We need a robot that scrubs and dries hard floors by itself in shops, stations and small factories, because our customers can't find night cleaners. Plan on 600 a year. It should do 1,500 m² an hour and run for two hours on a charge at 24 V; the charging plan allows an average of 680 W while scrubbing. The floor has to be dry enough to walk on behind it, and it should pick up loose litter too, at least a litre of it. Give it at least 35 litres of clean water and room for 25 litres of dirty water.

It has to get through a 900 mm doorway with everything in its working position, stay under 950 mm long so it turns in a goods lift, and stay under 1,300 mm high so staff can see over it. Keep it under 200 kg dry. Work out strength for both tanks full at once, 72 kg of water. It must climb a 7 degree ramp in that state, and not ground at the top. It lives with splashes, detergent and trolleys. It must stop for people, obstacles and stair edges, and staff must be able to stop it by hand, or push it away when it's dead. People will drag it and lean on it by whatever they can grab, so take 1,000 N there.

The docking station already exists. It meets the back of the robot on the centre line: two charging contacts at 424 and 464 mm above the floor, up to 72 A, and a water nozzle at 996 mm.

**Design reasoning**

**1. What the floor, the ramp and the doorway ask**

- Area: 1,500 m²/h with a 500 mm scrub path needs 0.83 m/s. I take 1 m/s, so that turns and overlap have some margin.
- Ramp: 180 kg dry plus 72 kg of water is 252 kg. At 7° that is 252 × 9.81 × sin 7° = 301 N, and about 50 N of rolling drag makes 350 N.
- Energy: 680 W × 2 h = 1,360 Wh.

**2. Rollers ahead of the drive wheels**

The wheels could stand beside the scrub deck, amidships. But the deck with its belt drives is 608 mm wide. Two 70 mm tyres make that 748 mm and covers bring it near 800 mm, which leaves 50 mm a side in the doorway for side brushes and steering error. It would also need a castor at each end, and a drive wheel could lift at a ramp's foot.

So the order from the nose is: one castor, the deck, two drive wheels, the squeegee. Three points always stand on the floor. The base is about 700 mm wide over its rubber edges, and two side brushes sweep 832 mm.

**3. Scrubbing and picking up litter in one pass**

Disc brushes would need an overlap to leave no stripe, and a separate sweeper for litter. Two opposed rollers, 90 × 500 mm, scrub and also throw litter into a box behind them.

- At 450 N on the floor and a friction of 0.3, each roller needs 225 × 0.3 × 0.045 = 3.0 N m. A 1,800 rpm motor on a 3:1 toothed belt gives 3.6 N m at 600 rpm.
- Each roller is driven at one end. The other end runs on an idler that comes off with its plate, so the roller slides out sideways behind a door.
- The deck is stainless sheet, because it stands in detergent.

**4. Brushes and blade that follow the floor**

A rigid lift would load the brushes by every bump. Deck and squeegee each hang on two parallel links 136 mm long. A 1,500 N screw actuator moves each one 40 mm up, and 20 mm past the floor into a spring.

The rod ends in a slotted acetal sleeve: going up it lifts by the slot's end, going down it presses through the spring. The deck spring gives 18 N/mm with 2 mm of preload. At 15 mm of press, 17 × 18 + 142 N of deck weight = 448 N. Everyday work uses about 250 N.

**5. A squeegee that swings without touching the tyres**

The blade is an arc of 512 mm radius, 677 mm across its tips, so it covers the 500 mm path in bends. A pivot at the drive axle would carry a tip about 60 mm forward at 10°, into tyres about 27 mm ahead. Instead the blade slides 5° each way along its own arc, which keeps the gap. Springs centre it, and two small castors limit how far the rubber bends.

**6. Wheels with the motor inside**

Between the squeegee's links and the side rail there is about 100 mm, too short for an in-line gear motor of this power. I use gearless hub motors.

- Torque: 350 N / 2 × 0.085 m = 14.9 N m per wheel, against 18 N m rated and 40 N m peak.
- Axle: if the castor carried nothing, 1,236 N at 68 mm gives 84 N m. The neck, 13.6 mm with an 8 mm bore, has a modulus of 217 mm³, so 387 MPa even without help from the clamped shoulder. That calls for 42CrMo4, bought hardened and tempered.
- Brake: each wheel has a 30 N m spring brake, together 60 / 0.085 = 706 N against 301 N on the ramp. A latching lever frees each one for pushing. Left latched, it would take away the stop, so a switch on each lever keeps the safety relay open until the lever is back.

**7. Water above, battery below**

A bladder tank would save room, but two separate tanks already fit under the height limit and are easier to clean. They stand on a shelf 507 mm up, on four 25 mm square posts. The clean tank holds about 40 litres at its full switch, the recovery tank about 29.

Lead-acid cells used to half their charge would weigh nearly 80 kg and take the robot to about 240 kg. Lithium iron phosphate, 24 V 80 Ah, holds 1,920 Wh in about 20.5 kg and lies on the main plate. With 60 Ah, or 1,440 Wh, the reserve would be only 6%, and an aged battery would fall short: two hours at 80% of its capacity ask for 1,360 / 0.8 = 1,700 Wh when new. Eight 80 Ah cells, each about 37 × 130 × 171 mm, stand in a row 296 mm long, so a case of 330 × 172 × 205 mm holds them and their protection board.

A 250 W fan draws air from the recovery tank and so lifts the dirty water. A float shuts the fan's inlet before water reaches it.

**8. Stopping**

A lidar looks out through a slot above the base, with cameras and ultrasonic sensors higher up. Two cliff sensors meet the floor 620 mm ahead of the castor's contact. The stop button, bumper edge and these two sensors open a safety relay, which drops both main contactors and the brakes' circuit. A third cliff sensor looks 530 mm behind the wheels, but only the control board reads it; it must open the relay too.

Braking at 706 N / 252 kg = 2.8 m/s² takes 0.18 m from 1 m/s if the tyres grip. A wet floor will take longer. The bumper edge gives far less, so the lidar must be a safety-rated scanner that opens the relay too; it is dearer and bulkier, so the slot and the opening in the main plate must grow. From a slot 213 mm up its beam must also dip, to find someone lying on the floor.

**9. Skin and hand-hold**

At 600 a year, large shells suit thermoforming: 3 mm ABS, split where each part can leave its tool. Grooves and pockets that would lock there are bonded in.

The handle is a 25 mm tube on two 18 mm posts. Each post sits in a socket and passes through a stay, so its screw is spared the bending. With 1,000 N on the handle's middle, a post sees 500 N × 196 mm / 573 mm³ = 171 MPa. A pull on a free end is harder, if the nearer post bears it alone: 1,000 N × 158 mm / 573 mm³ = 276 MPa, or about 300 MPa with the twist from an end 79 mm outside the post. A 16 mm post, with 402 mm³, would see 393 MPa from the bending alone, which is over S355's yield. The tube beside the post sees about 1,000 N × 180 mm / 770 mm³ = 234 MPa, right at S235's yield, so posts and tube are both S355.

**10. Cables and hoses**

The harness follows the front posts and passes through bushed openings in the main plate. Lid cables cross along the hinge axis, where they only twist. The suction hose stretches with the squeegee lift. The drain hose lies in a groove round the back.

**Making**

- Chassis: S235 plate, laser-cut and folded, located by tenons and pins, welded and powder coated.
- Deck, links, squeegee carrier and bands: stainless sheet, laser-cut, folded or rolled.
- Axles, drums, housings, spindles and pins: turned.
- Shells, doors and lid: thermoformed ABS, trimmed.
- Belt guards, debris box, suction manifold, lid pull, camera bezel: injection-moulded ABS.
- Tanks: rotomoulded HDPE, openings cut afterwards.
- Bought: motors, brakes, actuators, brushes, castors, battery, sensors, drivers, pump, fan.

**Assembly and service**

1. Weld and coat the chassis, posts and shelf.
2. Fit wheels, side-brush motors and castor.
3. Hang actuators and links, then the finished deck and squeegee carrier.
4. Fit battery, pump, fuses, fan and silencer.
5. Fit tanks, top deck, caps, electronics tray and cameras.
6. Fit lid, rear shells, handle, front shells and drain hose.
7. Add side brushes, base covers, doors and squeegee.

Rollers, debris box and fuses are reached behind the side doors. The squeegee comes off with two knobs, once its springs and hose are unhooked, and its rear blade with one latch and two screws.

**Check against the brief**

- Area: met on paper, 0.997 m/s × 0.5 m = 1,795 m²/h. Whether the 16% in hand covers turns and overlap is to be tested.
- Run time: met on paper, 1,920 / 680 = 2.8 h, if the average stays at 680 W. That limit isn't shown to hold: the planned loads fill it, with only 60 W for traction. The squeegee's drag on the wheels may raise the average, which is to be tested; if so, fan power or brush pressure must come down. Aged to 80% of its capacity, the battery still gives 0.8 × 1,920 / 680 = 2.3 h.
- Doorway: met, 832 mm over the brushes, 34 mm a side.
- Length and height: met, 841 mm from brush tips to blade latch with the squeegee swung, 1,181 mm to the stop button.
- Dry mass: met, 180 kg: about 173 kg of pieces, and 7 kg for cables, hoses and welds.
- Strength with full tanks: met on paper for steady loads in the axles, 387 MPa, or at most (1,236 + 1,000) N × 68 mm / 217 mm³ = 701 MPa with someone leaning on one end of the handle, beside a wheel, in hardened and tempered 42CrMo4 (about 750 MPa yield at this thickness), and in the shelf, 706 N × 410 mm / 8 / 5,300 mm³ = 7 MPa. Fatigue is open: the axle's neck has sharp corners and needs a radius, and a sum with the nut's preload before release. Kerb shocks are to be tested.
- Water: met, about 40 and 29 litres.
- Litter: met, 1.12 litres level with the box's sill.
- Ramp: torque met; grip on a wet ramp to be tested. The crest is cleared on paper, with deck and squeegee lifted: the floor rises about 207 × tan 3.5° = 13 mm between the wheels, and 243 × tan 3.5° = 15 mm in reverse, with the castor swung forward, under skirts 22 mm up. That is 7 mm clear in reverse on new tyres. I allow 3 mm of wear before the tyres are changed, and 1 mm of squash under full tanks, which leaves 3 mm. Skirts 16 mm up would ground in reverse after little more than 1 mm of wear. The crest is to be tested, with worn tyres too, and so is the spray, as higher skirts let out more of it.
- Handle: strength met on paper, 171 MPa in the posts with the pull at its middle and about 300 MPa with the pull at a free end, against 345 MPa yield for S355 at this thickness. The free ends are to be tested, with the welds between posts and tube. Stability is missed: if the tyres grip, a level pull astern tips the braked robot: 706 N × 1.08 m / 1,766 N = 432 mm, and its weight lies less than 414 mm ahead of the drive axle. It needs supports behind the wheels.
- Station: met, bars at 424 and 464 mm with an 80 A diode, filler at 996 mm.
- Stopping by hand and pushing when dead: met, by the stop button and the brake levers with their switches.
- Stopping for people: missed. The lidar isn't safety-rated, and its level beam can pass over someone lying on the floor. With the safety-rated scanner it is to be tested, for people upright and lying.
- Drying, splashes and trolley knocks, 1,000 N on anything but the handle, stopping for obstacles, and stopping at edges on a wet floor: to be tested. The open lid would fail: 1,000 N at its front edge gives 500 N × 450 mm / 96 mm³ = 2,340 MPa in each arm, so arms and stops must be made far stronger.

Weak spots: at full press the deck reaches 22 × 18 + 142 = 538 N, where the rollers need slightly more than their rated torque, so the lift eases off by motor current. The recovery tank's large walls will bow in under the fan's full 10 kPa, which needs ribs, not in the model yet, and a test. The inlet basket and fill funnel are planned as bought parts, but their shapes follow this tank and shell, so they may need moulds of their own.

**Open points**

The model below doesn't have the safety-rated scanner yet, and this holds up its release. To be worked out are the scanner's type and its place in the nose, the larger slot and plate opening, and how its beam dips far enough to find someone lying down. Also still to be added are the rear cliff sensor's line to the relay, supports behind the wheels, stronger lid arms and stops, a radius in the axles' necks, and the recovery tank's ribs.

design.py (build123d, millimetres) builds the pieces and their assembly, and ends with product, the parts list, where each made piece names the folder of its shop programs. Its other words: bodies: what moves as one, the first standing still; joins: how the copies of a body hold; joints: a tree, each at 0 in the pose drawn; stops: copies that meet at the end of a range; loops: pins that close a linkage; couples: gears, screws, belts and cables; followers: pushed along until they touch; rolls: how it runs on the floor; springs: their two ends; cables: drawn only; order: each copy with the way it comes from, and how far; show: about six seconds of the product at work; along: threaded on before the wire is fixed; carries: the load of its use; yearly: how many are made in a year; spec: the ratings, loads, sizes and flows of such a product; drives: what moves each axis; tools: tool points with their payload. Part 1 of 5:

FILE: design.py
"""Autonomous floor scrubber. The nose points to -y, the robot's left is +x."""

import functools
import math
from bisect import bisect

from build123d import *
from build123d.topology.two_d import BRepBuilderAPI_MakeFace, TColgp_HArray2OfPnt


SIDES = (1, -1)
LOW = (Align.CENTER, Align.CENTER, Align.MIN)
HIGH = (Align.CENTER, Align.CENTER, Align.MAX)

# ---- Skin: formed ABS shells over a formed base
WALL = 3
SEAM = 1.6
BOND = 0.1  # glue line
DRAFT = 0.025  # the flanks lean in from the upright seam, both ways
# height, half width, nose, tail, upright seam, fullness of the front and of the rear half
BODY = [(250, 322, -360, 381, -144, 7.5, 6.8), (550, 308, -356, 366, -128, 4.6, 5.2), (850, 291, -338, 352, -56, 3.0, 3.3), (1120, 259, -294, 299, 90, 3.3, 2.2)]
BODY_BOW = (0.07, 0.09, 0.06, 0)  # crown of nose and tail, taper of the front and rear flanks
BODY_LOW = 251
CROWN = [(-330, 1086), (-260, 1120), (-170, 1146), (-70, 1153), (30, 1144), (130, 1123)]  # y, z of the top
SHOULDER = 36
WAIST_SEAM = [(-350, 724), (-200, 840), (0, 943), (170, 1000), (330, 1031)]  # y, z: under hood and rim
REAR_SEAM_Z, REAR_SEAM_Y = 518, 158
REAR_SEAM = [(190, 529), (229, 561), (283, 595), (352, 629), (420, 654)]
SCOOP_TOP, SCOOP_LOW, SCOOP_DEEP = 982, 780, 32
SCOOP_HALF = [(780, 92), (870, 124), (960, 134)]
DIMPLE_Y, DIMPLE_R, DIMPLE_Z = -262, 24, 1112
PANEL_HALF, PANEL_HIGH, PANEL_DEEP = 228, 338, 6  # sunk panel in the lower rear shell
DOCK_Z, DOCK_HALF, DOCK_R, DOCK_DEEP = 338, 158, 41, 27
GROOVE = [(44, 552), (78, 647), (114, 733), (148, 795), (182, 836), (236, 883), (293, 918), (345, 937)]  # y, z
GROOVE_END_Y, GROOVE_R, GROOVE_SUNK, CHANNEL_WALL = 188, 23.5, 11, 2.5
CHANNEL_FLANGE = 8  # bonded behind the shell, so that a pull on the hose presses it home
CHANNEL_RELIEF = 2  # at the right end its back runs straight out to the flange, this far outside the groove, so that the mould's slide clears the core
LID = (217, -238, 250, 92, 4.2, 2.4)  # half width, front, rear, widest place, fullness
LID_GAP, LID_BLEND = 3, 6
SCREEN_Y, SCREEN_Z, SCREEN_TILT = 62, 1149, 10
BEZEL = (288, 200, 46)
SCREEN = (246, 164)
STOP_Y, STOP_Z, STOP_WELL, STOP_HOLE = -90, 1142, 27, 22.5
FINGER_Y, FINGER = -166, (104, 36)
PULL_Y, PULL_Z, PULL, PULL_WALL, PULL_FLANGE = -172, 1116, (116, 60), 2, 8  # the pocket under that opening reaches forward, so that fingers hook under the lid
BASE_HALF, BASE_NOSE, BASE_TAIL = 337, -378, 408
BASE_NOSE_R, BASE_TAIL_R = (2400, 135), (1150, 160)  # bow, corner
BASE_SIDE = [(-1.5, 0), (3.5, 160)]  # inset, z
BASE_NECK, BASE_NECK_R = [(16.5, 211), (43.4, 214), (44.8, 270)], (64, 20, 6)
BASE_DECK, BASE_DECK_R = [(17, 213)], (64, 20)
BASE_TOP, NECK_TOP = 213, 250
DOOR_FRONT, DOOR_STEP, DOOR_STEP_Z, DOOR_REAR = -194, -144, 203, 152
DOOR_PULL_Y, DOOR_PULL_WIDE, DOOR_NOTCH_Z = -65, 44, 226  # a pull on the left door, a finger notch in the right one
BUMPER_Z, SKIRT_Z, EDGE_HIGH, EDGE_OUT = 43, 22, 30, 12  # the skirts clear a ramp's crest on worn tyres too
SKIRT_RAMP = (-142, -100)
ARCH_Y, ARCH_Z = 256, 160
STRIP_Z, STRIP_HIGH, STRIP_END = 180, 26, -210

# ---- Fittings in the skin
SONAR_Z, SONAR_X, SONAR_Y = 556, 139, (-234, -27)
SONAR, SONAR_NECK = (58, 36), (46, 24)
WINDOW, BROW_WINDOW = (68, 34), (62, 22)
FRONT_EYE_Z, BROW_EYE_Z, REAR_EYE_Z = 1033, 966, 750
EYE_SUNK, EYE_THROAT, EYE_WALL = 9, (64, 24), 2  # bezel of the front camera
BAR, BAR_T, BAR_Z = (92, 22), 10, (424, 464)
BAR_STUD, BAR_SOCKET = 30, (5.05, 6)  # two studs are soldered into the back of each bar
BEACON_X, BEACON_Z, BEACON_D = 106, 484, 16
PORT_Z, PORT_D = 360, 18
FLAP_Z, FLAP, FLAP_T, FLAP_HOLE = 996, (92, 42), 3, (64, 26)
HANDLE_Y, HANDLE_Z, HANDLE_TILT, HANDLE_R, HANDLE_D, HANDLE_TURN = 103, 1023, 12.5, 280, 25, 172
POST_X, POST_D, POST_FROM = 200, 18, 18
GROMMET, GROMMET_T, GROMMET_HOLE = (76, 38), 2, (42, 22)
SEAM_SCREW_IN = 12  # from the seam
UPPER_SCREW_Z, LOWER_SCREW_Z = (912, 829, 716, 531), (505, 389)
NECK_SCREW_Z, NECK_SCREW_Y, NECK_SCREW_X = 233, 183, 100
CLEAR = {3: 3.4, 4: 4.5, 5: 5.5, 6: 6.6, 8: 9}


def sin(a):
    return math.sin(math.radians(a))


def cos(a):
    return math.cos(math.radians(a))


def steps(a, b, count):
    return [a + (b - a) * k / count for k in range(count + 1)]


def ease(v):
    v = min(max(v, 0), 1)
    return v * v * (3 - 2 * v)


def solve(f, a, b):
    """Where f changes its sign between a and b."""
    up = f(a) > 0
    for _ in range(34):
        m = (a + b) / 2
        a, b = (m, b) if (f(m) > 0) == up else (a, m)
    return a


def fair(rows):
    """The curve that a batten takes through (a, b) rows; straight beyond its ends."""
    a, b = zip(*rows)
    h = [q - p for p, q in zip(a, a[1:])]
    rate = [(q - p) / k for p, q, k in zip(b, b[1:], h)]
    bend = [0] * len(a)
    for _ in range(40):
        for i in range(1, len(a) - 1):
            bend[i] = (6 * (rate[i] - rate[i - 1]) - h[i - 1] * bend[i - 1] - h[i] * bend[i + 1]) / (2 * (h[i - 1] + h[i]))

    def curve(at):
        i = min(max(bisect(a, at) - 1, 0), len(h) - 1)
        t = min(max(at - a[i], 0), h[i])
        start, third = rate[i] - h[i] * (2 * bend[i] + bend[i + 1]) / 6, (bend[i + 1] - bend[i]) / h[i]
        return b[i] + t * (start + t * (bend[i] / 2 + t * third / 6)) + (at - a[i] - t) * (start + t * (bend[i] + t * third / 2))
    return curve


crown, waist_z, groove_z, scoop_half = fair(CROWN), fair(WAIST_SEAM), fair(GROOVE), fair(SCOOP_HALF)


def body_row(z):
    weights = [math.prod((z - q[0]) / (r[0] - q[0]) for q in BODY if q is not r) for r in BODY]
    return [sum(w * r[i] for w, r in zip(weights, BODY)) for i in range(1, 7)]


def seam_y(z):
    return body_row(z)[3]


def plan(row, turn, inset=0, bow=(0, 0, 0, 0), draft=0):
    """A point of a full, rounded outline. turn: 0 on the left, 90 at the tail."""
    half, nose, tail, widest, full_front, full_rear = row
    c, s = cos(turn), sin(turn)
    n, reach, crowned, taper = (full_front, nose + inset - widest, bow[0], bow[2]) if s < 0 else (full_rear, tail - inset - widest, bow[1], bow[3])
    r = (abs(c) ** n + abs(s) ** n) ** (-1 / n)
    u, v = c * r, abs(s) * r
    return u * ((half - inset) * (1 - taper * v * v) - draft * abs(reach) * v), widest + reach * v * (1 - crowned * u * u)


def flank(turn, z, inset=0, end=0):
    """A point of the body's wall. The half at one end (-1 nose, 1 tail) runs on past the seam with its draft, as on its tool."""
    row = body_row(z)
    if sin(turn) * end >= -1e-9:
        return (*plan(row, turn, inset, BODY_BOW, DRAFT), z)
    x, y = plan((row[0], row[3] - 620, row[3] + 620, row[3], 10, 10), turn, inset, draft=-DRAFT)
    return x * (1 + ((y - row[3]) / 1100) ** 2), y, z


def roof(y):
    return crown(min(max(y, -340), 340))


def skin_point(turn, s, end=0):
    """s is the height up to 1000; from there it runs up to the shoulder (1070), over it (1130) and in along the top."""
    if s <= 1000:
        return flank(turn, s, 0, end)
    corner = 1110
    for _ in range(4):
        corner = roof(flank(turn, corner, 0, end)[1])
    if s <= 1070:
        return flank(turn, 1000 + (s - 1000) / 70 * (corner - SHOULDER - 1000), 0, end)
    x, y, _ = flank(turn, corner, SHOULDER + max(s - 1130, 0), end)
    t = min((s - 1070) / 60, 1)
    return tuple((1 - t) ** 2 * a + 2 * t * (1 - t) * b + t * t * c for a, b, c in zip(flank(turn, corner - SHOULDER, 0, end), flank(turn, corner, 0, end), (x, y, roof(y))))


def hood_relief(x, y, z):
    """The scoop with its brow, and the dimple over it."""
    if y > -200:
        return x, y, z
    fade = max((z - SCOOP_LOW) / (SCOOP_TOP - 32 - SCOOP_LOW), 0)
    corner = 14 * ease((abs(x) - 90) / 45) ** 2
    sunk = SCOOP_DEEP * min(fade, 1.2) ** 1.3 * (1 - 0.4 * min(abs(x) / 130, 1) ** 2) * ease((scoop_half(z) + 4 - abs(x)) / 24) * ease((SCOOP_TOP + 2 - corner - z) / 36)
    brow = 5 * math.exp(-((z - SCOOP_TOP - 4) / 15) ** 2) * ease((135 - abs(x)) / 50)
    dimple = max(z - DIMPLE_Z, 0) * ease((DIMPLE_R + 3 - math.hypot(x, y - DIMPLE_Y)) / 16) * 0.7
    return x, y + sunk - brow, z - dimple


def lower_relief(x, y, z):
    """The sunk panel, and the recess for the station's coupling."""
    inside = (1 - math.hypot(min(y - 365, 0) / PANEL_HALF, max(z - BODY_LOW, 0) / PANEL_HIGH)) * 260
    shrink = PANEL_DEEP * ease(inside / 19 + 0.5)
    dock = DOCK_DEEP * ease((DOCK_R - math.hypot(max(abs(x) - DOCK_HALF + DOCK_R, 0), z - DOCK_Z)) / 32) * (y > 200)
    return x * (1 - shrink / 320), y * (1 - shrink / 380) - dock, z


def plain(x, y, z):
    return x, y, z


def sculpted(grid, out=0, cap=None):
    """A solid through rings of points (anticlockwise, from below), grown by out. The first and last ring are flat; cap adds the last ones."""
    grid = [[Vector(p) for p in ring] for ring in grid]
    rings = []
    for i, ring in enumerate(grid):
        below, above, points = grid[max(i - 1, 0)], grid[min(i + 1, len(grid) - 1)], []
        for j, p in enumerate(ring):
            along = (ring[(j + 1) % len(ring)] - p).normalized() + (p - ring[j - 1]).normalized()
            up = sum((v.normalized() for v in (above[j] - p, p - below[j]) if v.length), Vector())
            q = p + along.cross(up).normalized() * out
            points.append(Vector(q.X, q.Y, p.Z) if i == 0 or (i == len(grid) - 1 and not cap) else q)
        rings.append(points)
    rings += cap(rings[-1]) if cap else []
    return wrapped(rings)


# The class of spline surfaces, taken from a sample
SplineSurface = type(Face.make_surface_from_array_of_points([[(x, y, x * y) for x in (0, 1)] for y in (0, 1)]).geom_adaptor())


def wrapped(rings):
    """The solid inside the cubic surface through rings of points, shut by flat ends. Unlike a loft, it bears uneven steps."""
    def lengths(lines):
        run = [0]
        for k in range(len(lines[0]) - 1):
            run.append(run[-1] + sum((line[k + 1] - line[k]).length for line in lines) / len(lines))
        return run
    spline = lambda points, run, shut: Edge.make_spline(points, periodic=shut, parameters=run).geom_adaptor().BSpline()
    round_run, up_run = lengths([ring + ring[:1] for ring in rings[::3]]), lengths(list(zip(*rings)))
    hoops = [spline(ring, round_run, True) for ring in rings]
    ribs = [spline([Vector(hoop.Pole(j + 1)) for hoop in hoops], up_run, False) for j in range(hoops[0].NbPoles())]
    net = TColgp_HArray2OfPnt(1, len(ribs), 1, ribs[0].NbPoles())
    for j, rib in enumerate(ribs):
        for i in range(rib.NbPoles()):
            net.SetValue(j + 1, i + 1, rib.Pole(i + 1))
    surface = SplineSurface(net, hoops[0].Knots(), ribs[0].Knots(), hoops[0].Multiplicities(), ribs[0].Multiplicities(), 3, 3, True, False)
    wall = Face(BRepBuilderAPI_MakeFace(surface, 1e-6).Face())
    return Solid(Shell([wall] + [Face(Wire([edge])) for edge in wall.edges() if edge.is_closed])).fix()


def half_turns(end, fine=0):
    """Stations round the half at that end, closer across its middle if it has a relief, and a few round the run-out."""
    own = steps(0, 56, 16)[:-1] + steps(56, 124, fine or 14) + steps(124, 180, 16)[1:]
    rest = [181.5, 184, 189, 197, 208, 220, 235, 270, 305, 320, 332, 343, 351, 356, 358.5]
    turns = own + rest if end > 0 else [t + 180 for t in own + rest]
    start = turns.index(270 if end > 0 else 450)
    return turns[start:] + turns[:start]


TOP_ROWS = steps(1000, 1070, 5)[1:] + steps(1070, 1130, 9)[1:] + [1136, 1143, 1151, 1160, 1172]
SHELLS = {  # end, rows, relief, stations across the middle
    "front": (-1, steps(200, 990, 10), plain, 0),
    "hood": (-1, [540, 600, 650, 695, 735, 765, 790, 815, 840, 865, 888, 907, 922, 933, 941] + steps(947, 1000, 10) + TOP_ROWS, hood_relief, 56),
    "rim": (1, steps(880, 1000, 6) + TOP_ROWS, plain, 0),
    "upper": (1, steps(470, 1060, 10), plain, 0),
    "lower": (1, [200, 225, 248, 268, 282] + steps(291, 385, 16) + [393, 403] + steps(415, 625, 17) + [642, 662, 685], lower_relief, 52),
}


@functools.cache
def skin(name, out=0):
    """The solid body from which that shell is cut, grown by out."""
    end, rows, relief, fine = SHELLS[name]
    turns, topped, middle = half_turns(end, fine), rows[-1] > 1100, 200 * -end
    if name == "lower":
        turns = sorted({*turns, *(t for k in steps(29.75, 54.25, 7) for t in (k, 180 - k))}, key=lambda t: (t - 270) % 360)

    def cap(ring):
        lift = lambda y, f: (roof(y) if f > 0.2 else roof(middle) + (roof(middle + 1) - roof(middle)) * (y - middle)) + out
        return [[Vector(p.X * f, y := middle + (p.Y - middle) * f, lift(y, f)) for p in ring] for f in (0.93, 0.82, 0.65, 0.42, 0.15)]
    return sculpted([[relief(*(skin_point(t, s, end) if topped else flank(t, s, 0, end))) for t in turns] for s in rows], out, cap if topped else None)


def spot(z, x=None, y=None, side=1, end=1, relief=plain):
    """The plane that touches the skin at that height, at x across one end or at y along one side; its z points out."""
    point = lambda t, h=z: Vector(relief(*flank(t, h)))
    if y is None:
        turn = solve(lambda t: point(t).X - x, 0, 180 * end)
    else:
        turn = solve(lambda t: point(t).Y - y, -90 * side, 180 - 90 * side)
    along = point(turn + 0.05) - point(turn - 0.05)
    return Plane(point(turn), along, along.cross(point(turn, z + 0.2) - point(turn, z - 0.2)))


def rear_seam_z(y):
    return fair(REAR_SEAM)(y) if y > REAR_SEAM_Y else REAR_SEAM_Z


def under(seam, below=SEAM_SCREW_IN, **where):
    """The spot that lies so far under a seam whose height is seam(y)."""
    place = spot(seam(where.get("y", 300)), **where)
    for _ in range(4):
        place = spot(seam(place.origin.Y) - below, **where)
    return place


def upright(place):
    return Plane(place.origin, place.y_dir, place.z_dir)


FRONT_SONARS = [spot(SONAR_Z, x=s * SONAR_X, end=-1) for s in SIDES] + [upright(spot(SONAR_Z, y=SONAR_Y[0], side=s)) for s in SIDES]
REAR_SONARS = [upright(spot(SONAR_Z, y=SONAR_Y[1], side=s)) for s in SIDES]
FRONT_EYE = spot(FRONT_EYE_Z, x=0, end=-1)
BROW_EYE = spot(BROW_EYE_Z, x=0, end=-1, relief=hood_relief)
REAR_EYE = spot(REAR_EYE_Z, x=0)
BARS = [spot(z, x=0, relief=lower_relief) for z in BAR_Z]
BAR_STUDS = [Plane(spot(z, x=s * BAR_STUD, relief=lower_relief).origin, p.x_dir, p.z_dir) for z, p in zip(BAR_Z, BARS) for s in SIDES]
BEACONS = [spot(BEACON_Z, x=s * BEACON_X, relief=lower_relief) for s in SIDES]
PORT = spot(PORT_Z, x=0, relief=lower_relief)
FILLER = spot(FLAP_Z, x=0)
GROMMETS = [under(lambda y: HANDLE_Z + (y - HANDLE_Y) * sin(HANDLE_TILT) / cos(HANDLE_TILT), 0, x=s * POST_X) for s in SIDES]
UPPER_SEAM_SPOTS = [spot(z, y=seam_y(z) + SEAM_SCREW_IN, side=s) for s in SIDES for z in UPPER_SCREW_Z]
LOWER_SEAM_SPOTS = [spot(z, y=seam_y(z) + SEAM_SCREW_IN, side=s) for s in SIDES for z in LOWER_SCREW_Z]
RIM_SPOTS = [under(waist_z, 16, y=164, side=s) for s in SIDES] + [under(waist_z, 16, x=s * 105) for s in SIDES]
BACK_SPOTS = [under(rear_seam_z, 16, y=199, side=s) for s in SIDES] + [under(rear_seam_z, x=x) for x in (198, 36, -198)]


def side_view(*runs, corners=0):
    """A face in the side view from (y, z) points; a list of points is a smooth run."""
    with BuildSketch() as view:
        with BuildLine():
            last = runs[-1][-1] if isinstance(runs[-1], list) else runs[-1]
            for run in runs:
                Line(last, run[0] if isinstance(run, list) else run)
                if isinstance(run, list):
                    Spline(*run)
                last = run[-1] if isinstance(run, list) else run
        make_face()
    return view.sketch


def across(view, half=420):
    """That face of the side view, drawn right across the robot."""
    return Solid.extrude((Plane.YZ.offset(-half) * view).face(), (2 * half, 0, 0))


def beside_seam(end):
    run = [(seam_y(z) + end * SEAM / 2, z) for z in steps(BODY_LOW, 1175, 14)]
    return side_view(run, (end * 500, 1175), (end * 500, BODY_LOW))


def beside_waist(way):
    run = [(y, waist_z(y) + way * SEAM / 2) for y in steps(-420, 420, 14)]
    return side_view(run, (420, 700 + way * 600), (-420, 700 + way * 600))


def beside_rear_seam(way):
    level, lift = REAR_SEAM_Z + way * SEAM / 2, way * SEAM / 2
    with BuildSketch() as view:
        with BuildLine():
            Spline((REAR_SEAM_Y, level), *[(y, z + lift) for y, z in REAR_SEAM], tangents=[(1, 0), (1, 0.35)])
            Polyline((420, REAR_SEAM[-1][1] + lift), (420, 600 + way * 600), (-300, 600 + way * 600), (-300, level), (REAR_SEAM_Y, level))
        make_face()
    return view.sketch


def cut_out(places, size, radius=None, deep=16):
    """Openings through a shell: round if size is a number, else slots, or windows with that corner radius."""
    with BuildSketch(*places, mode=Mode.PRIVATE) as opening:
        if not isinstance(size, tuple):
            Circle(size / 2)
        elif radius:
            RectangleRounded(*size, radius)
        else:
            SlotOverall(*size)
    return [Solid.extrude(face.moved(Pos(-face.normal_at() * deep)), face.normal_at() * 2 * deep) for face in opening.sketch.faces()]


def lid_outline(grow):
    with BuildSketch(Plane.XY.offset(1085)) as outline:
        with BuildLine():
            Spline(*[plan(LID, t, -grow, (0.04, 0, 0.05, 0)) for t in steps(90, 450, 60)[:-1]], periodic=True)
        make_face()
    return Solid.extrude(outline.sketch.face(), (0, 0, 100))


def arcs_through(stations):
    """Pairs of tangent arcs through (point, direction) stations."""
    edges = []
    for (p, t), (q, u) in zip(stations, stations[1:]):
        v, k = q - p, 2 * (1 - t.dot(u))
        d = (math.sqrt(v.dot(t + u) ** 2 + k * v.dot(v)) - v.dot(t + u)) / k
        middle = (p + q + (t - u) * d) / 2
        edges += [Edge.make_tangent_arc(p, t, middle), Edge.make_tangent_arc(middle, (q - u * d - middle).normalized(), q)]
    return edges


@functools.cache
def groove_path():
    """The groove's middle line, from its foot on the left over the back, under the skin."""
    left = [spot(groove_z(y), y=y) for y in steps(GROOVE[0][0], GROOVE_END_Y, 4) + [240, 288]]
    back = [under(groove_z, 0, x=x) for x in (100, 0, -100)]
    right = [spot(groove_z(y), y=y, side=-1) for y in (288, 240, GROOVE_END_Y)]
    points = [p.offset(-GROOVE_SUNK).origin for p in left + back + right]
    line = Edge.make_spline(points)
    return arcs_through([(p, line.tangent_at(p)) for p in points])


def pipe(arcs, radius, domed=False):
    """A round bar along tangent arcs."""
    lengths = []
    for arc in arcs:
        start, centre = Plane(arc @ 0, z_dir=arc % 0, x_dir=arc.arc_center - arc @ 0), arc.arc_center
        lengths.append(Solid.revolve(Face(Wire.make_circle(radius, start)), math.degrees(arc.length / arc.radius), Axis(centre, start.z_dir.cross(start.x_dir))))
    if domed:
        lengths += [Solid.make_sphere(radius, Plane(point, z_dir=way), 0, 90) for point, way in ((arcs[0] @ 0, -(arcs[0] % 0)), (arcs[-1] @ 1, arcs[-1] % 1))]
    return Solid(Shell([face for length in lengths for face in length.faces() if face.geom_type != GeomType.PLANE] + ([] if domed else [Face(Wire.make_circle(radius, Plane(p, z_dir=t))) for p, t in ((arcs[0] @ 0, arcs[0] % 0), (arcs[-1] @ 1, arcs[-1] % 1))]))).fix()


@functools.cache
def groove(grow):
    return pipe(groove_path(), GROOVE_R + grow, True)


def drain_foot():
    """Where the drain leaves the groove toward the tank: z points inward."""
    return Plane(groove_path()[0] @ 0, z_dir=(-1, 0, 0))


def make_front_shell():
    with BuildPart() as shell:
        add(across(beside_seam(-1) & beside_waist(-1)))
        add(skin("front"), mode=Mode.INTERSECT)
        add(skin("front", -WALL), mode=Mode.SUBTRACT)
        add(cut_out(FRONT_SONARS, SONAR_NECK), mode=Mode.SUBTRACT)
    return shell.part


def make_hood():
    with BuildPart() as shell:
        add(across(beside_seam(-1) & beside_waist(1)))
        add(skin("hood"), mode=Mode.INTERSECT)
        add(skin("hood", -WALL), mode=Mode.SUBTRACT)
        add(lid_outline(LID_GAP), mode=Mode.SUBTRACT)
        add(cut_out([FRONT_EYE], WINDOW, 5) + cut_out([BROW_EYE], BROW_WINDOW, 5, 9), mode=Mode.SUBTRACT)
    return shell.part


def make_rear_rim():
    with BuildPart() as shell:
        add(across(beside_seam(1) & beside_waist(1)))
        add(skin("rim"), mode=Mode.INTERSECT)
        add(skin("rim", -WALL), mode=Mode.SUBTRACT)
        add(lid_outline(LID_GAP), mode=Mode.SUBTRACT)
        add(cut_out(GROMMETS, GROMMET_HOLE), mode=Mode.SUBTRACT)
    return shell.part


def make_upper_shell():
    with BuildPart() as shell:
        add(across(beside_seam(1) & beside_waist(-1) & beside_rear_seam(1)))
        add(skin("upper"), mode=Mode.INTERSECT)
        add(skin("upper", -WALL), mode=Mode.SUBTRACT)
        add(groove(CHANNEL_WALL + BOND), mode=Mode.SUBTRACT)  # a formed groove would lock the shell on its tool, so it is a bonded channel
        add(cut_out(REAR_SONARS, SONAR_NECK) + cut_out([REAR_EYE], WINDOW, 5) + cut_out([FILLER], FLAP_HOLE), mode=Mode.SUBTRACT)
        add(cut_out(UPPER_SEAM_SPOTS + RIM_SPOTS, CLEAR[4], deep=8), mode=Mode.SUBTRACT)
    return shell.part


def make_lower_shell():
    with BuildPart() as shell:
        add(across(beside_seam(1) & beside_rear_seam(-1)))
        add(skin("lower"), mode=Mode.INTERSECT)
        add(skin("lower", -WALL), mode=Mode.SUBTRACT)
        add(cut_out(BEACONS, BEACON_D, deep=8) + cut_out([PORT], PORT_D, deep=14) + cut_out(BAR_STUDS, CLEAR[5], deep=8), mode=Mode.SUBTRACT)
        add(cut_out(LOWER_SEAM_SPOTS + BACK_SPOTS, CLEAR[4], deep=8), mode=Mode.SUBTRACT)
    return shell.part


def channel_relief():
    return Solid.make_cylinder(GROOVE_R + CHANNEL_RELIEF, 2 * GROOVE_R, Plane(groove_path()[-1] @ 1, z_dir=(-1, 0, 0)))


def make_hose_channel():
    with BuildPart() as flange:
        add(groove(CHANNEL_WALL + CHANNEL_FLANGE))
        add(skin("upper", -WALL - BOND), mode=Mode.INTERSECT)
        add(skin("upper", -WALL - BOND - CHANNEL_WALL) - channel_relief(), mode=Mode.SUBTRACT)
    with BuildPart() as channel:
        add(groove(CHANNEL_WALL))
        add(skin("upper", -0.2), mode=Mode.INTERSECT)
        add(flange.part)
        add(groove(0), mode=Mode.SUBTRACT)
        with Locations(drain_foot()):
            Cylinder(19.5, 50, align=LOW, mode=Mode.SUBTRACT)
    return channel.part


SCREEN_PLANE = Plane((0, SCREEN_Y, SCREEN_Z), (1, 0, 0), (0, sin(SCREEN_TILT), cos(SCREEN_TILT)))
FINGER_PLANE = Plane((0, FINGER_Y, crown(FINGER_Y)), (1, 0, 0), (0, crown(FINGER_Y - 1) - crown(FINGER_Y), 1))


def under_crown(out):
    """All that lies under the lid's plain top, raised by out."""
    top = [Vector(y, crown(y)) + Vector(crown(y - 0.5) - crown(y + 0.5), 1).normalized() * out for y in steps(-280, 300, 29)]
    return across(side_view([(p.X, p.Y) for p in top], (top[-1].X + 6, 1060), (top[0].X - 6, 1060)), 260)


def lid_body(out):
    """The lid's top with all that lies under it, lowered by the wall for the tool."""
    with BuildPart() as body:
        add(under_crown(out))
        with BuildPart() as bezel:
            for deep, flare in ((out, 0.38 * out), (-4 + 0.95 * out, 4.5 + 0.38 * out), (-20 + 0.95 * out, 30 + 0.38 * out)):
                with BuildSketch(SCREEN_PLANE.offset(deep)):
                    RectangleRounded(BEZEL[0] + 2 * flare, BEZEL[1] + 2 * flare, BEZEL[2] + flare)
            loft(ruled=True)
            fillet(bezel.faces().sort_by(Axis((0, 0, 0), SCREEN_PLANE.z_dir))[-1].edges(), LID_BLEND + out)
        with BuildSketch(Plane((0, STOP_Y, STOP_Z), (0, -1, 0), (-1, 0, 0))):  # well of the stop button, flared at its rim
            well = rounded_view([(0, 0), (STOP_WELL - 5, 0), (STOP_WELL - 1, 8.5), (STOP_WELL + 24, 26), (0, 26)], (0, 0, LID_BLEND))
            add(offset(well, -out, kind=Kind.INTERSECTION) if out else well)
            split(bisect_by=Plane.YZ)
        revolve(axis=Axis((0, STOP_Y, 0), (0, 0, 1)), mode=Mode.SUBTRACT)
    return body.part


def make_lid():
    with BuildPart() as lid:
        add(lid_body(0))
        add(lid_body(-WALL), mode=Mode.SUBTRACT)
        add(lid_outline(0), mode=Mode.INTERSECT)
        add(cut_out([SCREEN_PLANE], (SCREEN[0] - 12, SCREEN[1] - 12), 6, 8) + cut_out([FINGER_PLANE], FINGER, deep=8), mode=Mode.SUBTRACT)
        with Locations((0, STOP_Y, STOP_Z)):
            Cylinder(STOP_HOLE / 2, 10, mode=Mode.SUBTRACT)  # panel hole of a 22 mm button, IEC 60947-5-1
    return lid.part


def pull_form(inset=0):
    """The finger pocket's outside, or with an inset its room."""
    with BuildPart() as form:
        for z in (PULL_Z + max(inset, 0), PULL_Z + 45):
            with BuildSketch(Plane((0, PULL_Y, z))):
                grow = (z - PULL_Z) * sin(2) - inset
                RectangleRounded(PULL[0] + 2 * grow, PULL[1] + 2 * grow, 18 + grow)
        loft()
        fillet(form.edges().group_by(Axis.Z)[0], 6 - inset)
    return form.part


def make_lid_pull():
    """A pocket with an undercut would lock the formed lid on its tool, so it is bonded under it"""
    with BuildPart() as pull:
        add(pull_form(-PULL_FLANGE))
        add(under_crown(-WALL - BOND - PULL_WALL), mode=Mode.SUBTRACT)
        add(pull_form())
        add(under_crown(-WALL - BOND), mode=Mode.INTERSECT)
        add(pull_form(PULL_WALL), mode=Mode.SUBTRACT)
        for side, radius in enumerate((PULL_WALL / 2, 1.5 * PULL_WALL)):  # the wall turns into the flange at an even thickness
            flange = pull.faces().filter_by(lambda face: face.inner_wires()).sort_by(Axis.Z)[side]
            fillet(flange.inner_wires()[0].edges(), radius)
        with Locations((0, PULL_Y - 20, PULL_Z)):  # drain
            Cylinder(2, 3 * PULL_WALL, mode=Mode.SUBTRACT)
    return pull.part


def rounded_view(points, radii):
    """A polygon whose corners have these radii (0 leaves one sharp)."""
    with BuildSketch() as view:
        Polygon(*points, align=None)
        for point, radius in zip(points, radii):
            if radius:
                fillet(view.vertices().sort_by_distance((*point, 0))[0], radius)
    return view.sketch


def base_corner(end):
    """The middle of the corner arc at that end, and how far the bow turns from the centre line to it."""
    reach, (bow, corner) = (BASE_TAIL, BASE_TAIL_R) if end > 0 else (BASE_NOSE, BASE_NOSE_R)
    turn = math.degrees(math.asin((BASE_HALF - corner) / (bow - corner)))
    return reach - end * (bow - (bow - corner) * cos(turn)), turn


def round_end(section, end, to_y):
    """A section (inset, z) carried round that end of the base, and along both sides as far as to_y."""
    reach, (bow, corner) = (BASE_TAIL, BASE_TAIL_R) if end > 0 else (BASE_NOSE, BASE_NOSE_R)
    y, turn = base_corner(end)
    hub, lengths = Axis((0, reach - end * bow, 0), (0, 0, end)), []
    for s in SIDES:
        face = (Plane((s * BASE_HALF, y, 0), (-s, 0, 0), (0, s, 0)) * section).face()
        lengths += [Solid.extrude(face, (0, to_y - y, 0)), Solid.revolve(face, 90 - turn, Axis((s * (BASE_HALF - corner), y, 0), (0, 0, s * end)))]
    face = (Plane((0, reach, 0), (0, -end, 0), (-end, 0, 0)) * section).face()
    return lengths[0].fuse(*lengths[1:], Solid.revolve(face.rotate(hub, -turn), 2 * turn, hub))


def base_section(neck, out=0):
    """The base in section, from its side to 90 inside, grown by out."""
    top, radii = (BASE_NECK, BASE_NECK_R) if neck else (BASE_DECK, BASE_DECK_R)
    section = rounded_view(BASE_SIDE + top + [(130, top[-1][1]), (130, 0)], (0, *radii))
    with BuildSketch() as grown:
        add(offset(section, out, kind=Kind.INTERSECTION) if out else section)
        with Locations((0, 135)):
            Rectangle(180, 260, mode=Mode.INTERSECT)
    return grown.sketch


def base_wall(neck, outer=0, inner=-WALL):
    return base_section(neck, outer) - base_section(neck, inner)


def base_side(z):
    """The plane of the left side's lower flank at that height: x runs aft, z points out."""
    (a, low), (b, high) = BASE_SIDE
    return Plane((BASE_HALF - a - (b - a) * (z - low) / (high - low), 0, z), (0, 1, 0), (high - low, 0, b - a))


def neck_spot(x=None, y=None, side=1):
    (a, low), (b, high), bow = *BASE_NECK[1:], BASE_TAIL_R[0]
    inset, lean = a + (b - a) * (NECK_SCREW_Z - low) / (high - low), (b - a) / (high - low)
    if y is not None:
        return Plane((side * (BASE_HALF - inset), y, NECK_SCREW_Z), (0, side, 0), (side, 0, lean))
    turn = math.degrees(math.asin(x / (bow - inset)))
    return Plane((x, BASE_TAIL - bow + (bow - inset) * cos(turn), NECK_SCREW_Z), (-cos(turn), sin(turn), 0), (sin(turn), cos(turn), lean))


NECK_SPOTS = [neck_spot(y=NECK_SCREW_Y, side=s) for s in SIDES] + [neck_spot(x=s * NECK_SCREW_X) for s in SIDES]

REAR_LAMP = Plane(neck_spot(x=0).from_local_coords((0, 9, 0)), neck_spot(x=0).x_dir, neck_spot(x=0).z_dir)
LEAD_HOLE, NOSE_LEADS = 6, [Plane((x, BASE_NOSE + inset, z), z_dir=(0, -1, 0)) for x, inset, z in ((90, 11, STRIP_Z), (-90, 2, BUMPER_Z + EDGE_HIGH / 2))]  # behind strip and bumper


def base_plan(inset, end, to_y):
    """That end of the base from above."""
    reach, (bow, corner) = (BASE_TAIL, BASE_TAIL_R) if end > 0 else (BASE_NOSE, BASE_NOSE_R)
    (y, turn), half = base_corner(end), BASE_HALF - inset
    x, tip = (bow - inset) * sin(turn), reach - end * (bow - (bow - inset) * cos(turn))
    with BuildSketch() as view:
        with BuildLine():
            Polyline((-half, y), (-half, to_y), (half, to_y), (half, y))
            ThreePointArc((-x, tip), (0, reach - end * inset), (x, tip))
            for s in SIDES:
                TangentArc((s * half, y), (s * x, tip), tangent=(0, end))
        make_face()
    return view.sketch


def make_nose_cover():
    g, low = SEAM / 2, BUMPER_Z + 4
    outline = [(-400, low), (DOOR_FRONT - g, low), (DOOR_FRONT - g, DOOR_STEP_Z + g), (DOOR_STEP - g, DOOR_STEP_Z + g), (DOOR_STEP - g, 230), (-400, 230)]
    with BuildPart() as cover:
        add(round_end(base_wall(False), -1, 0))
        with BuildSketch(Plane.XY.offset(BASE_TOP)):
            add(base_plan(90, -1, 0))
        extrude(amount=-WALL)
        add(across(rounded_view(outline, (0, 0, 6.5))), mode=Mode.INTERSECT)
        add(cut_out(NOSE_LEADS, LEAD_HOLE, deep=8), mode=Mode.SUBTRACT)
    return cover.part


def door_view():
    g, up, low = SEAM / 2, BUMPER_Z + 4, SKIRT_Z + 4
    outline = [(DOOR_FRONT + g, up), (SKIRT_RAMP[0], up), (SKIRT_RAMP[1], low), (DOOR_REAR - g, low), (DOOR_REAR - g, NECK_TOP), (DOOR_STEP + g, NECK_TOP), (DOOR_STEP + g, DOOR_STEP_Z - g), (DOOR_FRONT + g, DOOR_STEP_Z - g)]
    return rounded_view(outline, (0, 45, 40, 0, 0, 0, 4.5, 5))


def make_left_door():
    with BuildPart() as door:
        with BuildSketch(Plane((BASE_HALF, DOOR_FRONT - 10, 0), (-1, 0, 0), (0, 1, 0))):
            add(base_wall(True))
        extrude(amount=DOOR_REAR - DOOR_FRONT + 20)
        add(across(door_view()), mode=Mode.INTERSECT)
    return door.part


def make_right_door():
    blank, front, rear = mirror(make_left_door(), Plane.YZ), DOOR_PULL_Y - DOOR_PULL_WIDE / 2, DOOR_PULL_Y + DOOR_PULL_WIDE / 2
    with BuildPart() as door:
        add(blank)
        add(across(rounded_view([(front, DOOR_NOTCH_Z), (rear, DOOR_NOTCH_Z), (rear, NECK_TOP + 5), (front, NECK_TOP + 5)], (6, 6))), mode=Mode.SUBTRACT)
    return door.part


def make_tail_cover():
    outline = [(DOOR_REAR + SEAM / 2, SKIRT_Z + 2), (ARCH_Y - 2, SKIRT_Z + 2), (ARCH_Y + 2, ARCH_Z), (430, ARCH_Z), (430, NECK_TOP), (DOOR_REAR + SEAM / 2, NECK_TOP)]
    with BuildPart() as cover:
        add(round_end(base_wall(True), 1, 100))
        add(across(rounded_view(outline, (0, 26, 52))), mode=Mode.INTERSECT)
        add(cut_out(NECK_SPOTS, CLEAR[4], deep=8) + cut_out([REAR_LAMP], LEAD_HOLE, deep=8), mode=Mode.SUBTRACT)
    return cover.part


def make_light_strip():
    with BuildPart() as strip:
        add(round_end(base_wall(False, 2, BOND), -1, -150))
        with BuildSketch(Plane.YZ):
            with Locations((STRIP_END - 150, STRIP_Z)):
                SlotOverall(300, STRIP_HIGH)
        extrude(amount=400, both=True, mode=Mode.INTERSECT)
    return strip.part


def edge_section():
    """The D section of the rubber safety edge: x stands off its seat, y runs up."""
    return rounded_view([(BOND, 0), (EDGE_OUT, 0), (EDGE_OUT, EDGE_HIGH), (BOND, EDGE_HIGH)], (0, 6, 6))


def make_bumper_edge():
    seat = base_side(BUMPER_Z)
    section = Pos(BASE_HALF - seat.origin.X, BUMPER_Z) * Rot(0, 0, -math.degrees(math.asin(seat.z_dir.Z))) * mirror(edge_section(), Plane.YZ)
    with BuildPart() as edge:
        add(round_end(section, -1, DOOR_FRONT - SEAM))
    return edge.part


def make_left_skirt():
    seat, drop = base_side(BUMPER_Z), SKIRT_Z - BUMPER_Z
    with BuildPart() as skirt:
        with BuildLine(seat) as path:
            FilletPolyline((DOOR_FRONT + SEAM, 0), (SKIRT_RAMP[0], 0), (SKIRT_RAMP[1], drop), (DOOR_REAR - SEAM, drop), radius=45)
        with BuildSketch(Plane(seat.from_local_coords((DOOR_FRONT + SEAM, 0, 0)), seat.z_dir, -seat.x_dir)):
            add(edge_section())
        sweep(path=path.line)
    return skirt.part


def make_right_skirt():
    return mirror(make_left_skirt(), Plane.YZ)


# ---- Chassis and upper frame: welded steel
PLATE_Z, PLATE_T = 251, 10
FLOOR = PLATE_Z + PLATE_T
RAIL_X, RAIL_T = 212, 10  # outer face
NOSE_Z, NOSE_T = 200, 10  # upper face
SHELF_Z, SHELF_T = 499, 8
TOP_Z, TOP_T = 1002, 6
EDGE_BREAK = 0.3  # brushed onto cut pieces that a hand meets and that are too long for the tumbler
TUBE, TUBE_WALL, TUBE_R, CAP_T = 25, 3, 4, 8
SEAT_T, BRACKET_T = 8, 3  # castor seat; motor and camera brackets
POSTS = [(s * x, y) for x, y in ((150, -240), (205, 150)) for s in SIDES]
WHEEL_Y, WHEEL_R = 195, 85
CASTOR_Y, CASTOR_H, CASTOR_TRAIL, CASTOR_R, CASTOR_HOLES = -255, 135, 36, 50, (75, 85)
BRUSH_X, BRUSH_Y, BRUSH_R, BRUSH_Z, TUFTS = 268, -270, 148, 78, 12
BRUSH_PCD = 28
LIDAR_Y, ISOLATOR, STRAINER, MAIN_FUSE, WHEEL_PLUG = -316, (240, 40), (-245, 60), (240, -43), (118, 210)
CLIFF, CLIFF_DIP, CLIFF_TOE = (205, -318), 25, 10
REAR_CLIFF, REAR_CLIFF_DIP, REAR_CLIFF_BROW = (60, 4, 10), 35, 0.8  # the rear one looks aft over the tail cover's shoulder, and meets the floor 530 behind the wheels
TENON, TENON_Y, HANGER_PIN, HANGER_PIN_X = (30, 8), (-100, 185), 8, 60  # these locate the rails and the hangers in the main plate
DECK_RIM = (3, 16)  # a rubber upstand round the top deck: it keeps spills from the electrics, and the skin leans on its four corners
BLOCK, BLOCK_HOLE, BLOCK_CROWN = (44, 15, 10), 11, 0.5  # bonded inside the shells; two humps, one with the thread, lie so far from the middle
TAB, TAB_T = (20, 26), 4
SLOT_WALL, SLOT_WALL_T = [(-286, -148), (-32, -258), (32, -258), (286, -148)], 1.5
DOOR_MAGNET_Y, MAGNET, STRIKE = (-110, 120), (18, 3), (21, 1, 2)  # strike cup: outside, floor, rim
EAR, EAR_T = 7, 3  # fixing ears of the bought units
CABLE_WAY, CABLE_WAYS = (44, 60), [(s * x, y) for s in SIDES for x, y in ((160, 0), (162, 213), (250, -115))]
RAIL_WAY, RAIL_WAYS = 26, [(WHEEL_Y, 200), (-220, 165)]
CLINCH_HOLE, RIVET_HOLE = 5.4, 7  # for M4 clinch nuts and M5 rivet nuts

# ---- Lifts: two parallelograms of like links
LINK, LINK_GAP, LINK_T, LINK_HALF, LINK_END = 136, 38, 3, 99, 12
FORK_HALF, FORK_T = LINK_HALF + 1.3, 5  # inner faces of hangers and brackets
HANGER_Z, BRACKET_Z = 160, 40  # lower pivots: over the floor, over the bracket's seat
LINK_PIN = 10
LINEAR_ACTUATOR_RET = 215  # pin to pin, drawn in; with the stroke added when out
LINEAR_ACTUATOR_PIN = 6.4  # pin holes
LINEAR_ACTUATOR_LUG = 20  # rear eye's width and thickness
LINEAR_ACTUATOR_SLOT = 0  # slot across both eyes for a flat tab, 0 in solid eyes that go inside a fork
LINEAR_ACTUATOR_ROD = 20  # rod diameter, also the front eye's thickness
LINEAR_ACTUATOR_TUBE = 33  # tube diameter
LINEAR_ACTUATOR_MOTOR = 38  # motor diameter
LINEAR_ACTUATOR_OFF = 38  # tube's axis to motor's axis
LINEAR_ACTUATOR_CAN = 58  # motor length above the gearbox
LINEAR_ACTUATOR_GEAR = 30  # gearbox height
LUG_HIGH, LUG_T, EYE = 20, 4, LINEAR_ACTUATOR_LUG
LIFT, PRESS = 40, 20  # the stroke above and below the floor: the actuator's own end switches stop it at both
# Each rod ends in a sprung sleeve. Going up, its cross pin lifts by the end of the slot; going on down, it presses through the spring and lets the tool follow the floor.
FLOAT, RAM_SLEEVE_BORE, RAM_SPRING_LONG = 25, 20.25, 70
DECK_SPRING = (19, 3, 11, 72)  # outside, wire, coils, free length: 18 N/mm; 15 mm on, it and the deck's 142 N press with 450 N
SQUEEGEE_SPRING = (17, 1.8, 12, 75)  # 2.5 N/mm; 10 mm on, it and the squeegee's 48 N press with 85 N

# ---- Roller deck
ROLLER_Y, ROLLER_R, ROLLER_LONG = (-82, 10), 45, 500
DECK_HALF, DECK_PLATE, DECK_T, DECK_TOP, DECK_FRONT, DECK_REAR, DECK_LOW = 255, 5, 2.5, 100, -132, 106, 14
DECK_OUT = DECK_HALF + DECK_PLATE
DECK_PIVOT_Y, DECK_LIP = 6, 36  # the front lip clears the side brushes, with worn rollers too
# At 450 N and a friction of 0.3 each roller takes 3 N m of its 3.6, and pulls its belt with 106 N; on rougher floors the lift eases off by the motors' current.
BELT_LONG, BELT_PITCH, BELT_WIDE, TEETH = 330, 3, 15, (60, 20)
PITCH_R = [n * BELT_PITCH / 2 / math.pi for n in TEETH]
BELT_SPAN = solve(lambda c: 2 * math.sqrt(c * c - (d := PITCH_R[0] - PITCH_R[1]) ** 2) + math.pi * sum(PITCH_R) + 2 * d * math.asin(d / c) - BELT_LONG, 60, 150)
MOTOR_Y = sum(ROLLER_Y) / 2
MOTOR_Z = ROLLER_R + math.sqrt(BELT_SPAN ** 2 - (ROLLER_Y[1] - MOTOR_Y) ** 2)
MOTOR_PCD, MOTOR_LONG, HOUSING_PCD, PULLEY_AT, GUARD_AT, GUARD_T = 50, 140, 50, 9, 40, 2
PULLEY_LONG, PULLEY_SCREW = BELT_WIDE + 11, BELT_WIDE + 7.5
GUARD_GAP, BELT_TAKE_UP = 3, 3  # the guard's rim clears the screw heads; the motor slides in slots
IDLER_SCREWS = [(4, 65), (34, 65)]  # from the idler, away from the belt and up
GUARD_POSTS = [(52, 39), (BELT_SPAN + 10, 33)]  # along the belt from the roller, and across it
BOX_Y, BOX, BOX_SILL = 80, (504, 44, 80), 60  # the debris box holds 1.5 litres to its rim
BOX_TAB, BOX_FINGER = (40, 32, 3), 22  # it stands out of the deck behind the left door
BOX_WALL = 1.8
JETS, JET_PITCH, SPRAY_Y, SPRAY_SCREW_X = 8, 60, -105, 180

# ---- Squeegee
ARC_Y, ARC_R, BODY_TURN, BLADE_TURN = -104, 512, 36.6, 41
FRONT_R, FRONT_APEX, FRONT_TURN, STRAP_TURN = 763, 356, 25.5, 22
BLADE_HIGH, BODY_Z, REAR_BLADE_T, FRONT_BLADE_T, BAND_T, BAND_HIGH = 50, 30, 4, 3, 1.5, 26
HOOK_TURN, LATCH_TURN, LATCH_GAP = 35, -12.2, 2.4
STRAP_SCREWS, STRAP_THREAD = (-16.5, -4.5, 4.5, 16.5), (10, 12)

KNOB_R, KNOB_TURN, SWING, SLEEVE_D = 492, 19.3, 5, 14
CARRIER_Z, CARRIER_T, CARRIER_PIVOT_Y = 50.2, 4, 305
CARRIER_TOP = CARRIER_Z + CARRIER_T
# The blades are drawn unbent. Pressed down, they lay over by LAY before the guide castors carry; the castors' stems screw up by 7 more as the blades wear
GUIDE_X, GUIDE_Y, GUIDE_R, GUIDE_TRAIL, GUIDE_STEM, LAY = 150, 285, 15, 10, (39, 69), 4
GLIDE, FENDER_R, FENDER = (473, 14), 523, (35, 6)  # two flat rollers keep the carrier off walls; it presses on the body through two glide screws
BAND_BLOCK, BAND_BLOCK_SINK = (28, BAND_HIGH, 12), (8, 3)
SPRING_Z, SPRING_POST, BODY_POST = 61, (122, 314), (505, 33)
MANIFOLD_Y, MANIFOLD, MANIFOLD_WALL, MANIFOLD_EAR, MANIFOLD_THREAD = 380, (100, 44, 38), 2.5, (56, 3), (10, 13)
MANIFOLD_LEAN = 20  # forward, so that the hose passes inside the tail cover when the squeegee is up
SPIGOT_X, SPIGOT_TOP, SUCTION_D, SUCTION_HOSE = -24, 60, 32, 36

# ---- Tanks, fan and lid hinge
TANK_WALL, TANK_DRAFT, TANK_BOW, TANK_CORNER, TANK_EDGE = 6, 1, 4, 42, 18
TANK_GAP, GASKET = 8, (172, 12)  # the tanks stand on the shelf; foam rings under the top deck, and pegs in rubber grommets, take up their stray
TANK_LOW, TANK_TOP = SHELF_Z + SHELF_T, TOP_Z - TANK_GAP
CLEAN, DIRTY = (240, 109, -115, TANK_CORNER), (180, 123, 121, 26)  # half width, half length, middle, front corners: 43 and 36 litres
CLEAN_CAP, DIRTY_CAP, CAP_D = (0, -115), (-35, 130), 130
DECK_HATCH, BASKET_FLAT = CAP_D + 24, 24
TANK_PEGS, PEG_HOLE = [(-150, -115), (150, -115), (110, 170), (-125, 50)], 26
STANDPIPE, STANDPIPE_D, FAN_PCD = (105, 70), 40, 164
HORN, HORN_D, SILENCER_X = (58, -45), 38, -38  # the fan's outlet, aft of its axis and under its seat; the air leaves under the main plate
OUTLET, OUTLET_D = (-190, -70), 16
# Clean tank: 41 litres stand 960 high, where the full switch stops the station; at 42 the overflow takes the rest to the floor.
OVERFLOW, OVERFLOW_D, OVERFLOW_Z, OVERFLOW_WAY = (-190, -150), 25, (484, 974), (-240, 122)
DECK_DRAIN, DECK_DRAIN_WAY = (-212, 85), (-182, 108)
# Recovery tank: 30 litres stand 900 high, where the switch trips; the float's cage draws its air above 908, and the float shuts at about 925.
INLET_X, INLET_Z, FILL_X, FILL_Z, LEVEL_Z, LEVEL_HOLE, DRAIN_HOLE = -70, 955, 186, 955, (545, 900, 960), 22, 40
HINGE_X, HINGE_Y, HINGE_Z, HINGE_T, LID_OPEN = 90, 280, 1064, 4, 70
ARM_LEG, ARM_R, ARM_WIDE, ARM_PIN, FRICTION_D = 226, 66, 12, 24, 26
LID_STRAP_Y, STRAP_T, BUFFER, BUFFER_Z = 213, 2, (HINGE_X - HINGE_T / 2, -185), 1126
TRAY_T = 3
RIVET_HEAD = 0.6
TRAY_Y = POSTS[0][1] - TUBE / 2 - RIVET_HEAD - TRAY_T  # front face
TRAY_SCREW_Z = (630, 758)
BOARD, BOARD_CORNER, BOARD_T, BOARD_HOLES, BOARD_Z, BOARD_OFF = (120, 80), 3, 1.6, (112, 72), 815, 7
CAMERA, CAMERA_SCREW, CAMERA_FOOT = (90, 25, 25), 22.5, 60


def at(point, z=(0, 0, 1), x=None):
    return Plane(origin=point, x_dir=x, z_dir=z).location


def moved(plane, x=0, y=0, z=0):
    return Plane(plane.from_local_coords((x, y, z)), plane.x_dir, plane.z_dir)


def flipped(plane):
    return Plane(plane.origin, plane.x_dir, -plane.z_dir)


def circle_of(diameter, count, start=0):
    return [(diameter / 2 * cos(start + 360 * k / count), diameter / 2 * sin(start + 360 * k / count)) for k in range(count)]


def both_sides(points):
    return points + [(-x, y) for x, y in points[::-1] if x]


def holes(places, diameter):
    with Locations(*places):
        Circle(diameter / 2, mode=Mode.SUBTRACT)


def bend_r(t):
    return math.ceil(1.25 * t)


def break_outline(piece, size):
    """Takes the corner off the cut outline, on both broad faces."""
    if size:
        chamfer([edge for face in piece.faces().sort_by(SortBy.AREA)[-2:] for edge in face.outer_wire().edges()], size)


def folded(line, t):
    """The section of a sheet whose middle follows the line, bent at the least radius that stainless steel bears."""
    points = [Vector(p) for p in line]
    ways = [(q - p).normalized() for p, q in zip(points, points[1:])]
    left, right = [], []
    for p, a, b in zip(points, ways[:1] + ways, ways + ways[-1:]):
        out, turn = Vector(-a.Y - b.Y, a.X + b.X) * (t / 2 / (1 + a.dot(b))), a.cross(b).Z
        inner, outer = (bend_r(t), bend_r(t) + t) if abs(turn) > 1e-9 else (0, 0)
        left.append((tuple(p + out)[:2], inner if turn > 0 else outer))
        right.append((tuple(p - out)[:2], outer if turn > 0 else inner))
    return rounded_view(*zip(*right, *left[::-1]))


def seam_block(place, toward):
    """The block behind a screw on the skin: it reaches across the seam and lies on the walls with its corners."""
    toward = Vector(toward)
    plane = Plane(place.origin, place.z_dir * toward.dot(place.z_dir) - toward, place.z_dir)
    return settled(moved(plane, -BLOCK_HOLE, 0, -WALL), [(x * (BLOCK_HOLE + k), y * BLOCK[1] / 2, -BLOCK_CROWN * (k / BLOCK_HOLE) ** 2) for x in SIDES for y in SIDES for k in (0, 3.5)])


def gap_to_wall(point):
    """How far a point lies inside the wall's inner face."""
    x, y, z = point
    turn = solve(lambda t: (p := flank(t, z))[0] * y - p[1] * abs(x), -90, 90)
    wall = lambda t, h=z: Vector(lower_relief(*flank(t, h)))
    out = (wall(turn + 0.05) - wall(turn - 0.05)).cross(wall(turn, z + 0.2) - wall(turn, z - 0.2)).normalized()
    return (wall(turn) - Vector(abs(x), y, z)).dot(out) - WALL


def settled(plane, corners, rock=True):
    """The plane, moved along its z and rocked about its y until those corners touch the wall."""
    for _ in range(2):
        gaps = [min(gap_to_wall(plane.from_local_coords(c)) for c in corners if c[0] * s > 0) for s in SIDES]
        tilt = (gaps[0] - gaps[1]) / (2 * BLOCK_HOLE + 4) * rock
        plane = Plane(plane.from_local_coords((0, 0, (sum(gaps) / 2 if rock else min(gaps)) - 0.025)), plane.x_dir + plane.z_dir * tilt, plane.z_dir - plane.x_dir * tilt)
    return plane


def foot_block(place):
    """A block that lies on the main plate with its end against the wall; its face is the one on the plate."""
    inward = Vector(-place.z_dir.X, -place.z_dir.Y, 0).normalized()
    corners = [(x * BLOCK[1] / 2, BLOCK[2] / 2 + k, -BLOCK_CROWN * (k / 5) ** 2) for x in SIDES for k in (-1.5, 0, 1.5)]
    end = settled(Plane(place.origin + inward * WALL, inward.cross(Vector(0, 0, 1)), -inward), corners, False)
    return Plane(end.origin + inward * BLOCK[0] / 2, inward, (0, 0, -1))


FRONT_BLOCKS = [seam_block(p, (0, -1, 0)) for p in UPPER_SEAM_SPOTS + LOWER_SEAM_SPOTS]
RIM_BLOCKS = [seam_block(p, (0, -0.3, 1)) for p in RIM_SPOTS]
BACK_BLOCKS = [seam_block(p, (0, -0.5 * (abs(p.z_dir.X) > 0.9), 1)) for p in BACK_SPOTS]
LAP_BLOCKS = [seam_block(p, (0, -0.5 * (abs(p.z_dir.X) > 0.9), 1)) for p in [under(waist_z, y=y, side=s) for y in (-110, -280) for s in SIDES] + [spot(waist_z(-348) - SEAM_SCREW_IN, x=0, end=-1)]]
FRONT_FEET = [foot_block(spot(FLOOR, y=-175, side=s)) for s in SIDES] + [foot_block(spot(FLOOR, x=s * 150, end=-1)) for s in SIDES]
REAR_FEET = [foot_block(spot(FLOOR, y=-70, side=s)) for s in SIDES] + [foot_block(spot(FLOOR, x=s * 160, relief=lower_relief)) for s in SIDES]
NOSE_BLOCKS = [Plane((s * x, y, NOSE_Z), (0, 1, 0), (0, 0, -1)) for x, y in ((232, -176), (180, -310)) for s in SIDES]
thread_of = lambda block: moved(block, BLOCK_HOLE)


def slot_wall_spot(x):
    (a, b), (c, d) = SLOT_WALL[2:]
    way = Vector(math.copysign(d - b, x), a - c, 0).normalized()
    return Plane(Vector(x, b + (d - b) * (abs(x) - a) / (c - a), NECK_SCREW_Z) + way * SLOT_WALL_T / 2, Vector(0, 0, 1).cross(way), way)


SLOT_WALL_SPOTS = [slot_wall_spot(s * x) for x in (65, 265) for s in SIDES]
DOOR_SPOTS = [neck_spot(y=y, side=s) for s in SIDES for y in DOOR_MAGNET_Y]
NECK_SEATS = [moved(p, 0, 0.07) for p in NECK_SPOTS]  # the leaning tabs reach the plate
TABS = [p.offset(-WALL) for p in NECK_SEATS] + [p.offset(-SLOT_WALL_T) for p in SLOT_WALL_SPOTS] + [moved(p, 0, 0.13, -WALL - STRIKE[1] - MAGNET[1]) for p in DOOR_SPOTS]


def floor_seat(x, y, along=(1, 0, 0)):
    return Plane((x, y, FLOOR), along, (0, 0, 1))


def tray_seat(x, z):
    return Plane((x, TRAY_Y, z), (1, 0, 0), (0, -1, 0))


UNITS = {  # seat, and the case's length, width and height
    "lidar": (floor_seat(0, LIDAR_Y), (60, 60, 50)),
    "imu": (floor_seat(70, 140), (40, 40, 16)),
    "pump": (floor_seat(-130, 96, (0, 1, 0)), (130, 70, 62)),
    "strainer": (floor_seat(*STRAINER, (0, 1, 0)), (50, 50, 30)),
    "valve": (floor_seat(-93, 5), (50, 34, 58)),
    "isolator": (floor_seat(*ISOLATOR, (0, 1, 0)), (56, 56, 32)),
    "speaker": (floor_seat(-215, -265), (64, 64, 34)),
    "fuse": (floor_seat(*MAIN_FUSE, (0, 1, 0)), (44, 40, 28)),
    "control fuse": (floor_seat(229, 115, (0, 1, 0)), (28, 24, 20)),
    "charger fuse": (floor_seat(257, 115, (0, 1, 0)), (28, 24, 20)),
    "bar diode": (floor_seat(100, 289, (0, 1, 0)), (60, 40, 28)),
    "socket diode": (floor_seat(215, 262, (0, 1, 0)), (60, 40, 28)),
    "left plug": (floor_seat(*WHEEL_PLUG, (0, 1, 0)), (40, 24, 20)),
    "right plug": (floor_seat(-WHEEL_PLUG[0], WHEEL_PLUG[1], (0, 1, 0)), (40, 24, 20)),
    "left cliff": (floor_seat(*CLIFF, (cos(CLIFF_TOE), sin(CLIFF_TOE), 0)), (30, 20, 16)),
    "right cliff": (floor_seat(-CLIFF[0], CLIFF[1], (cos(CLIFF_TOE), -sin(CLIFF_TOE), 0)), (30, 20, 16)),
    "silencer": (floor_seat(SILENCER_X, STANDPIPE[1] + HORN[0], (0, 1, 0)), (60, 60, 150)),
    "traction": (tray_seat(-102, 570), (150, 90, 34)),
    "cleaning": (tray_seat(102, 570), (150, 90, 34)),
    "computer": (tray_seat(-102, 694), (150, 104, 45)),
    "main contactor": (tray_seat(35, 694), (40, 56, 45)),
    "second contactor": (tray_seat(105, 694), (40, 56, 45)),
    "converter": (tray_seat(-124, 815), (74, 56, 26)),
    "safety": (tray_seat(124, 815), (74, 56, 30)),
}
ON_FLOOR = [name for name, (seat, _) in UNITS.items() if seat.origin.Z == FLOOR]
ON_TRAY = [name for name in UNITS if name not in ON_FLOOR]
# Holes under the units: the isolator's key and the fuses' caps hang behind the left door, the strainer's bowl behind the right one.
THROUGH = {"lidar": 54, "isolator": 26, "strainer": 42, "fuse": 32, "control fuse": 18, "charger fuse": 18, "left cliff": 16, "right cliff": 16, "silencer": 40}
ears = lambda names: [moved(UNITS[n][0], s * (UNITS[n][1][0] / 2 + EAR)) for n in names for s in SIDES]
BATTERY_Y, BATTERY = -130, (330, 172, 205)
BATTERY_FEET = [(s * (BATTERY[0] / 2 + 14), BATTERY_Y + y) for s in SIDES for y in (-55, 55)]
plan_of = lambda planes: [(p.origin.X, p.origin.Y) for p in planes]


def parallelogram(seat_z, pivot_y):
    """The lower link's pivots (y, z) on the frame and on a bracket that stands at seat_z."""
    z = seat_z + BRACKET_Z
    return (pivot_y - math.sqrt(LINK ** 2 - (HANGER_Z - z) ** 2), HANGER_Z), (pivot_y, z)
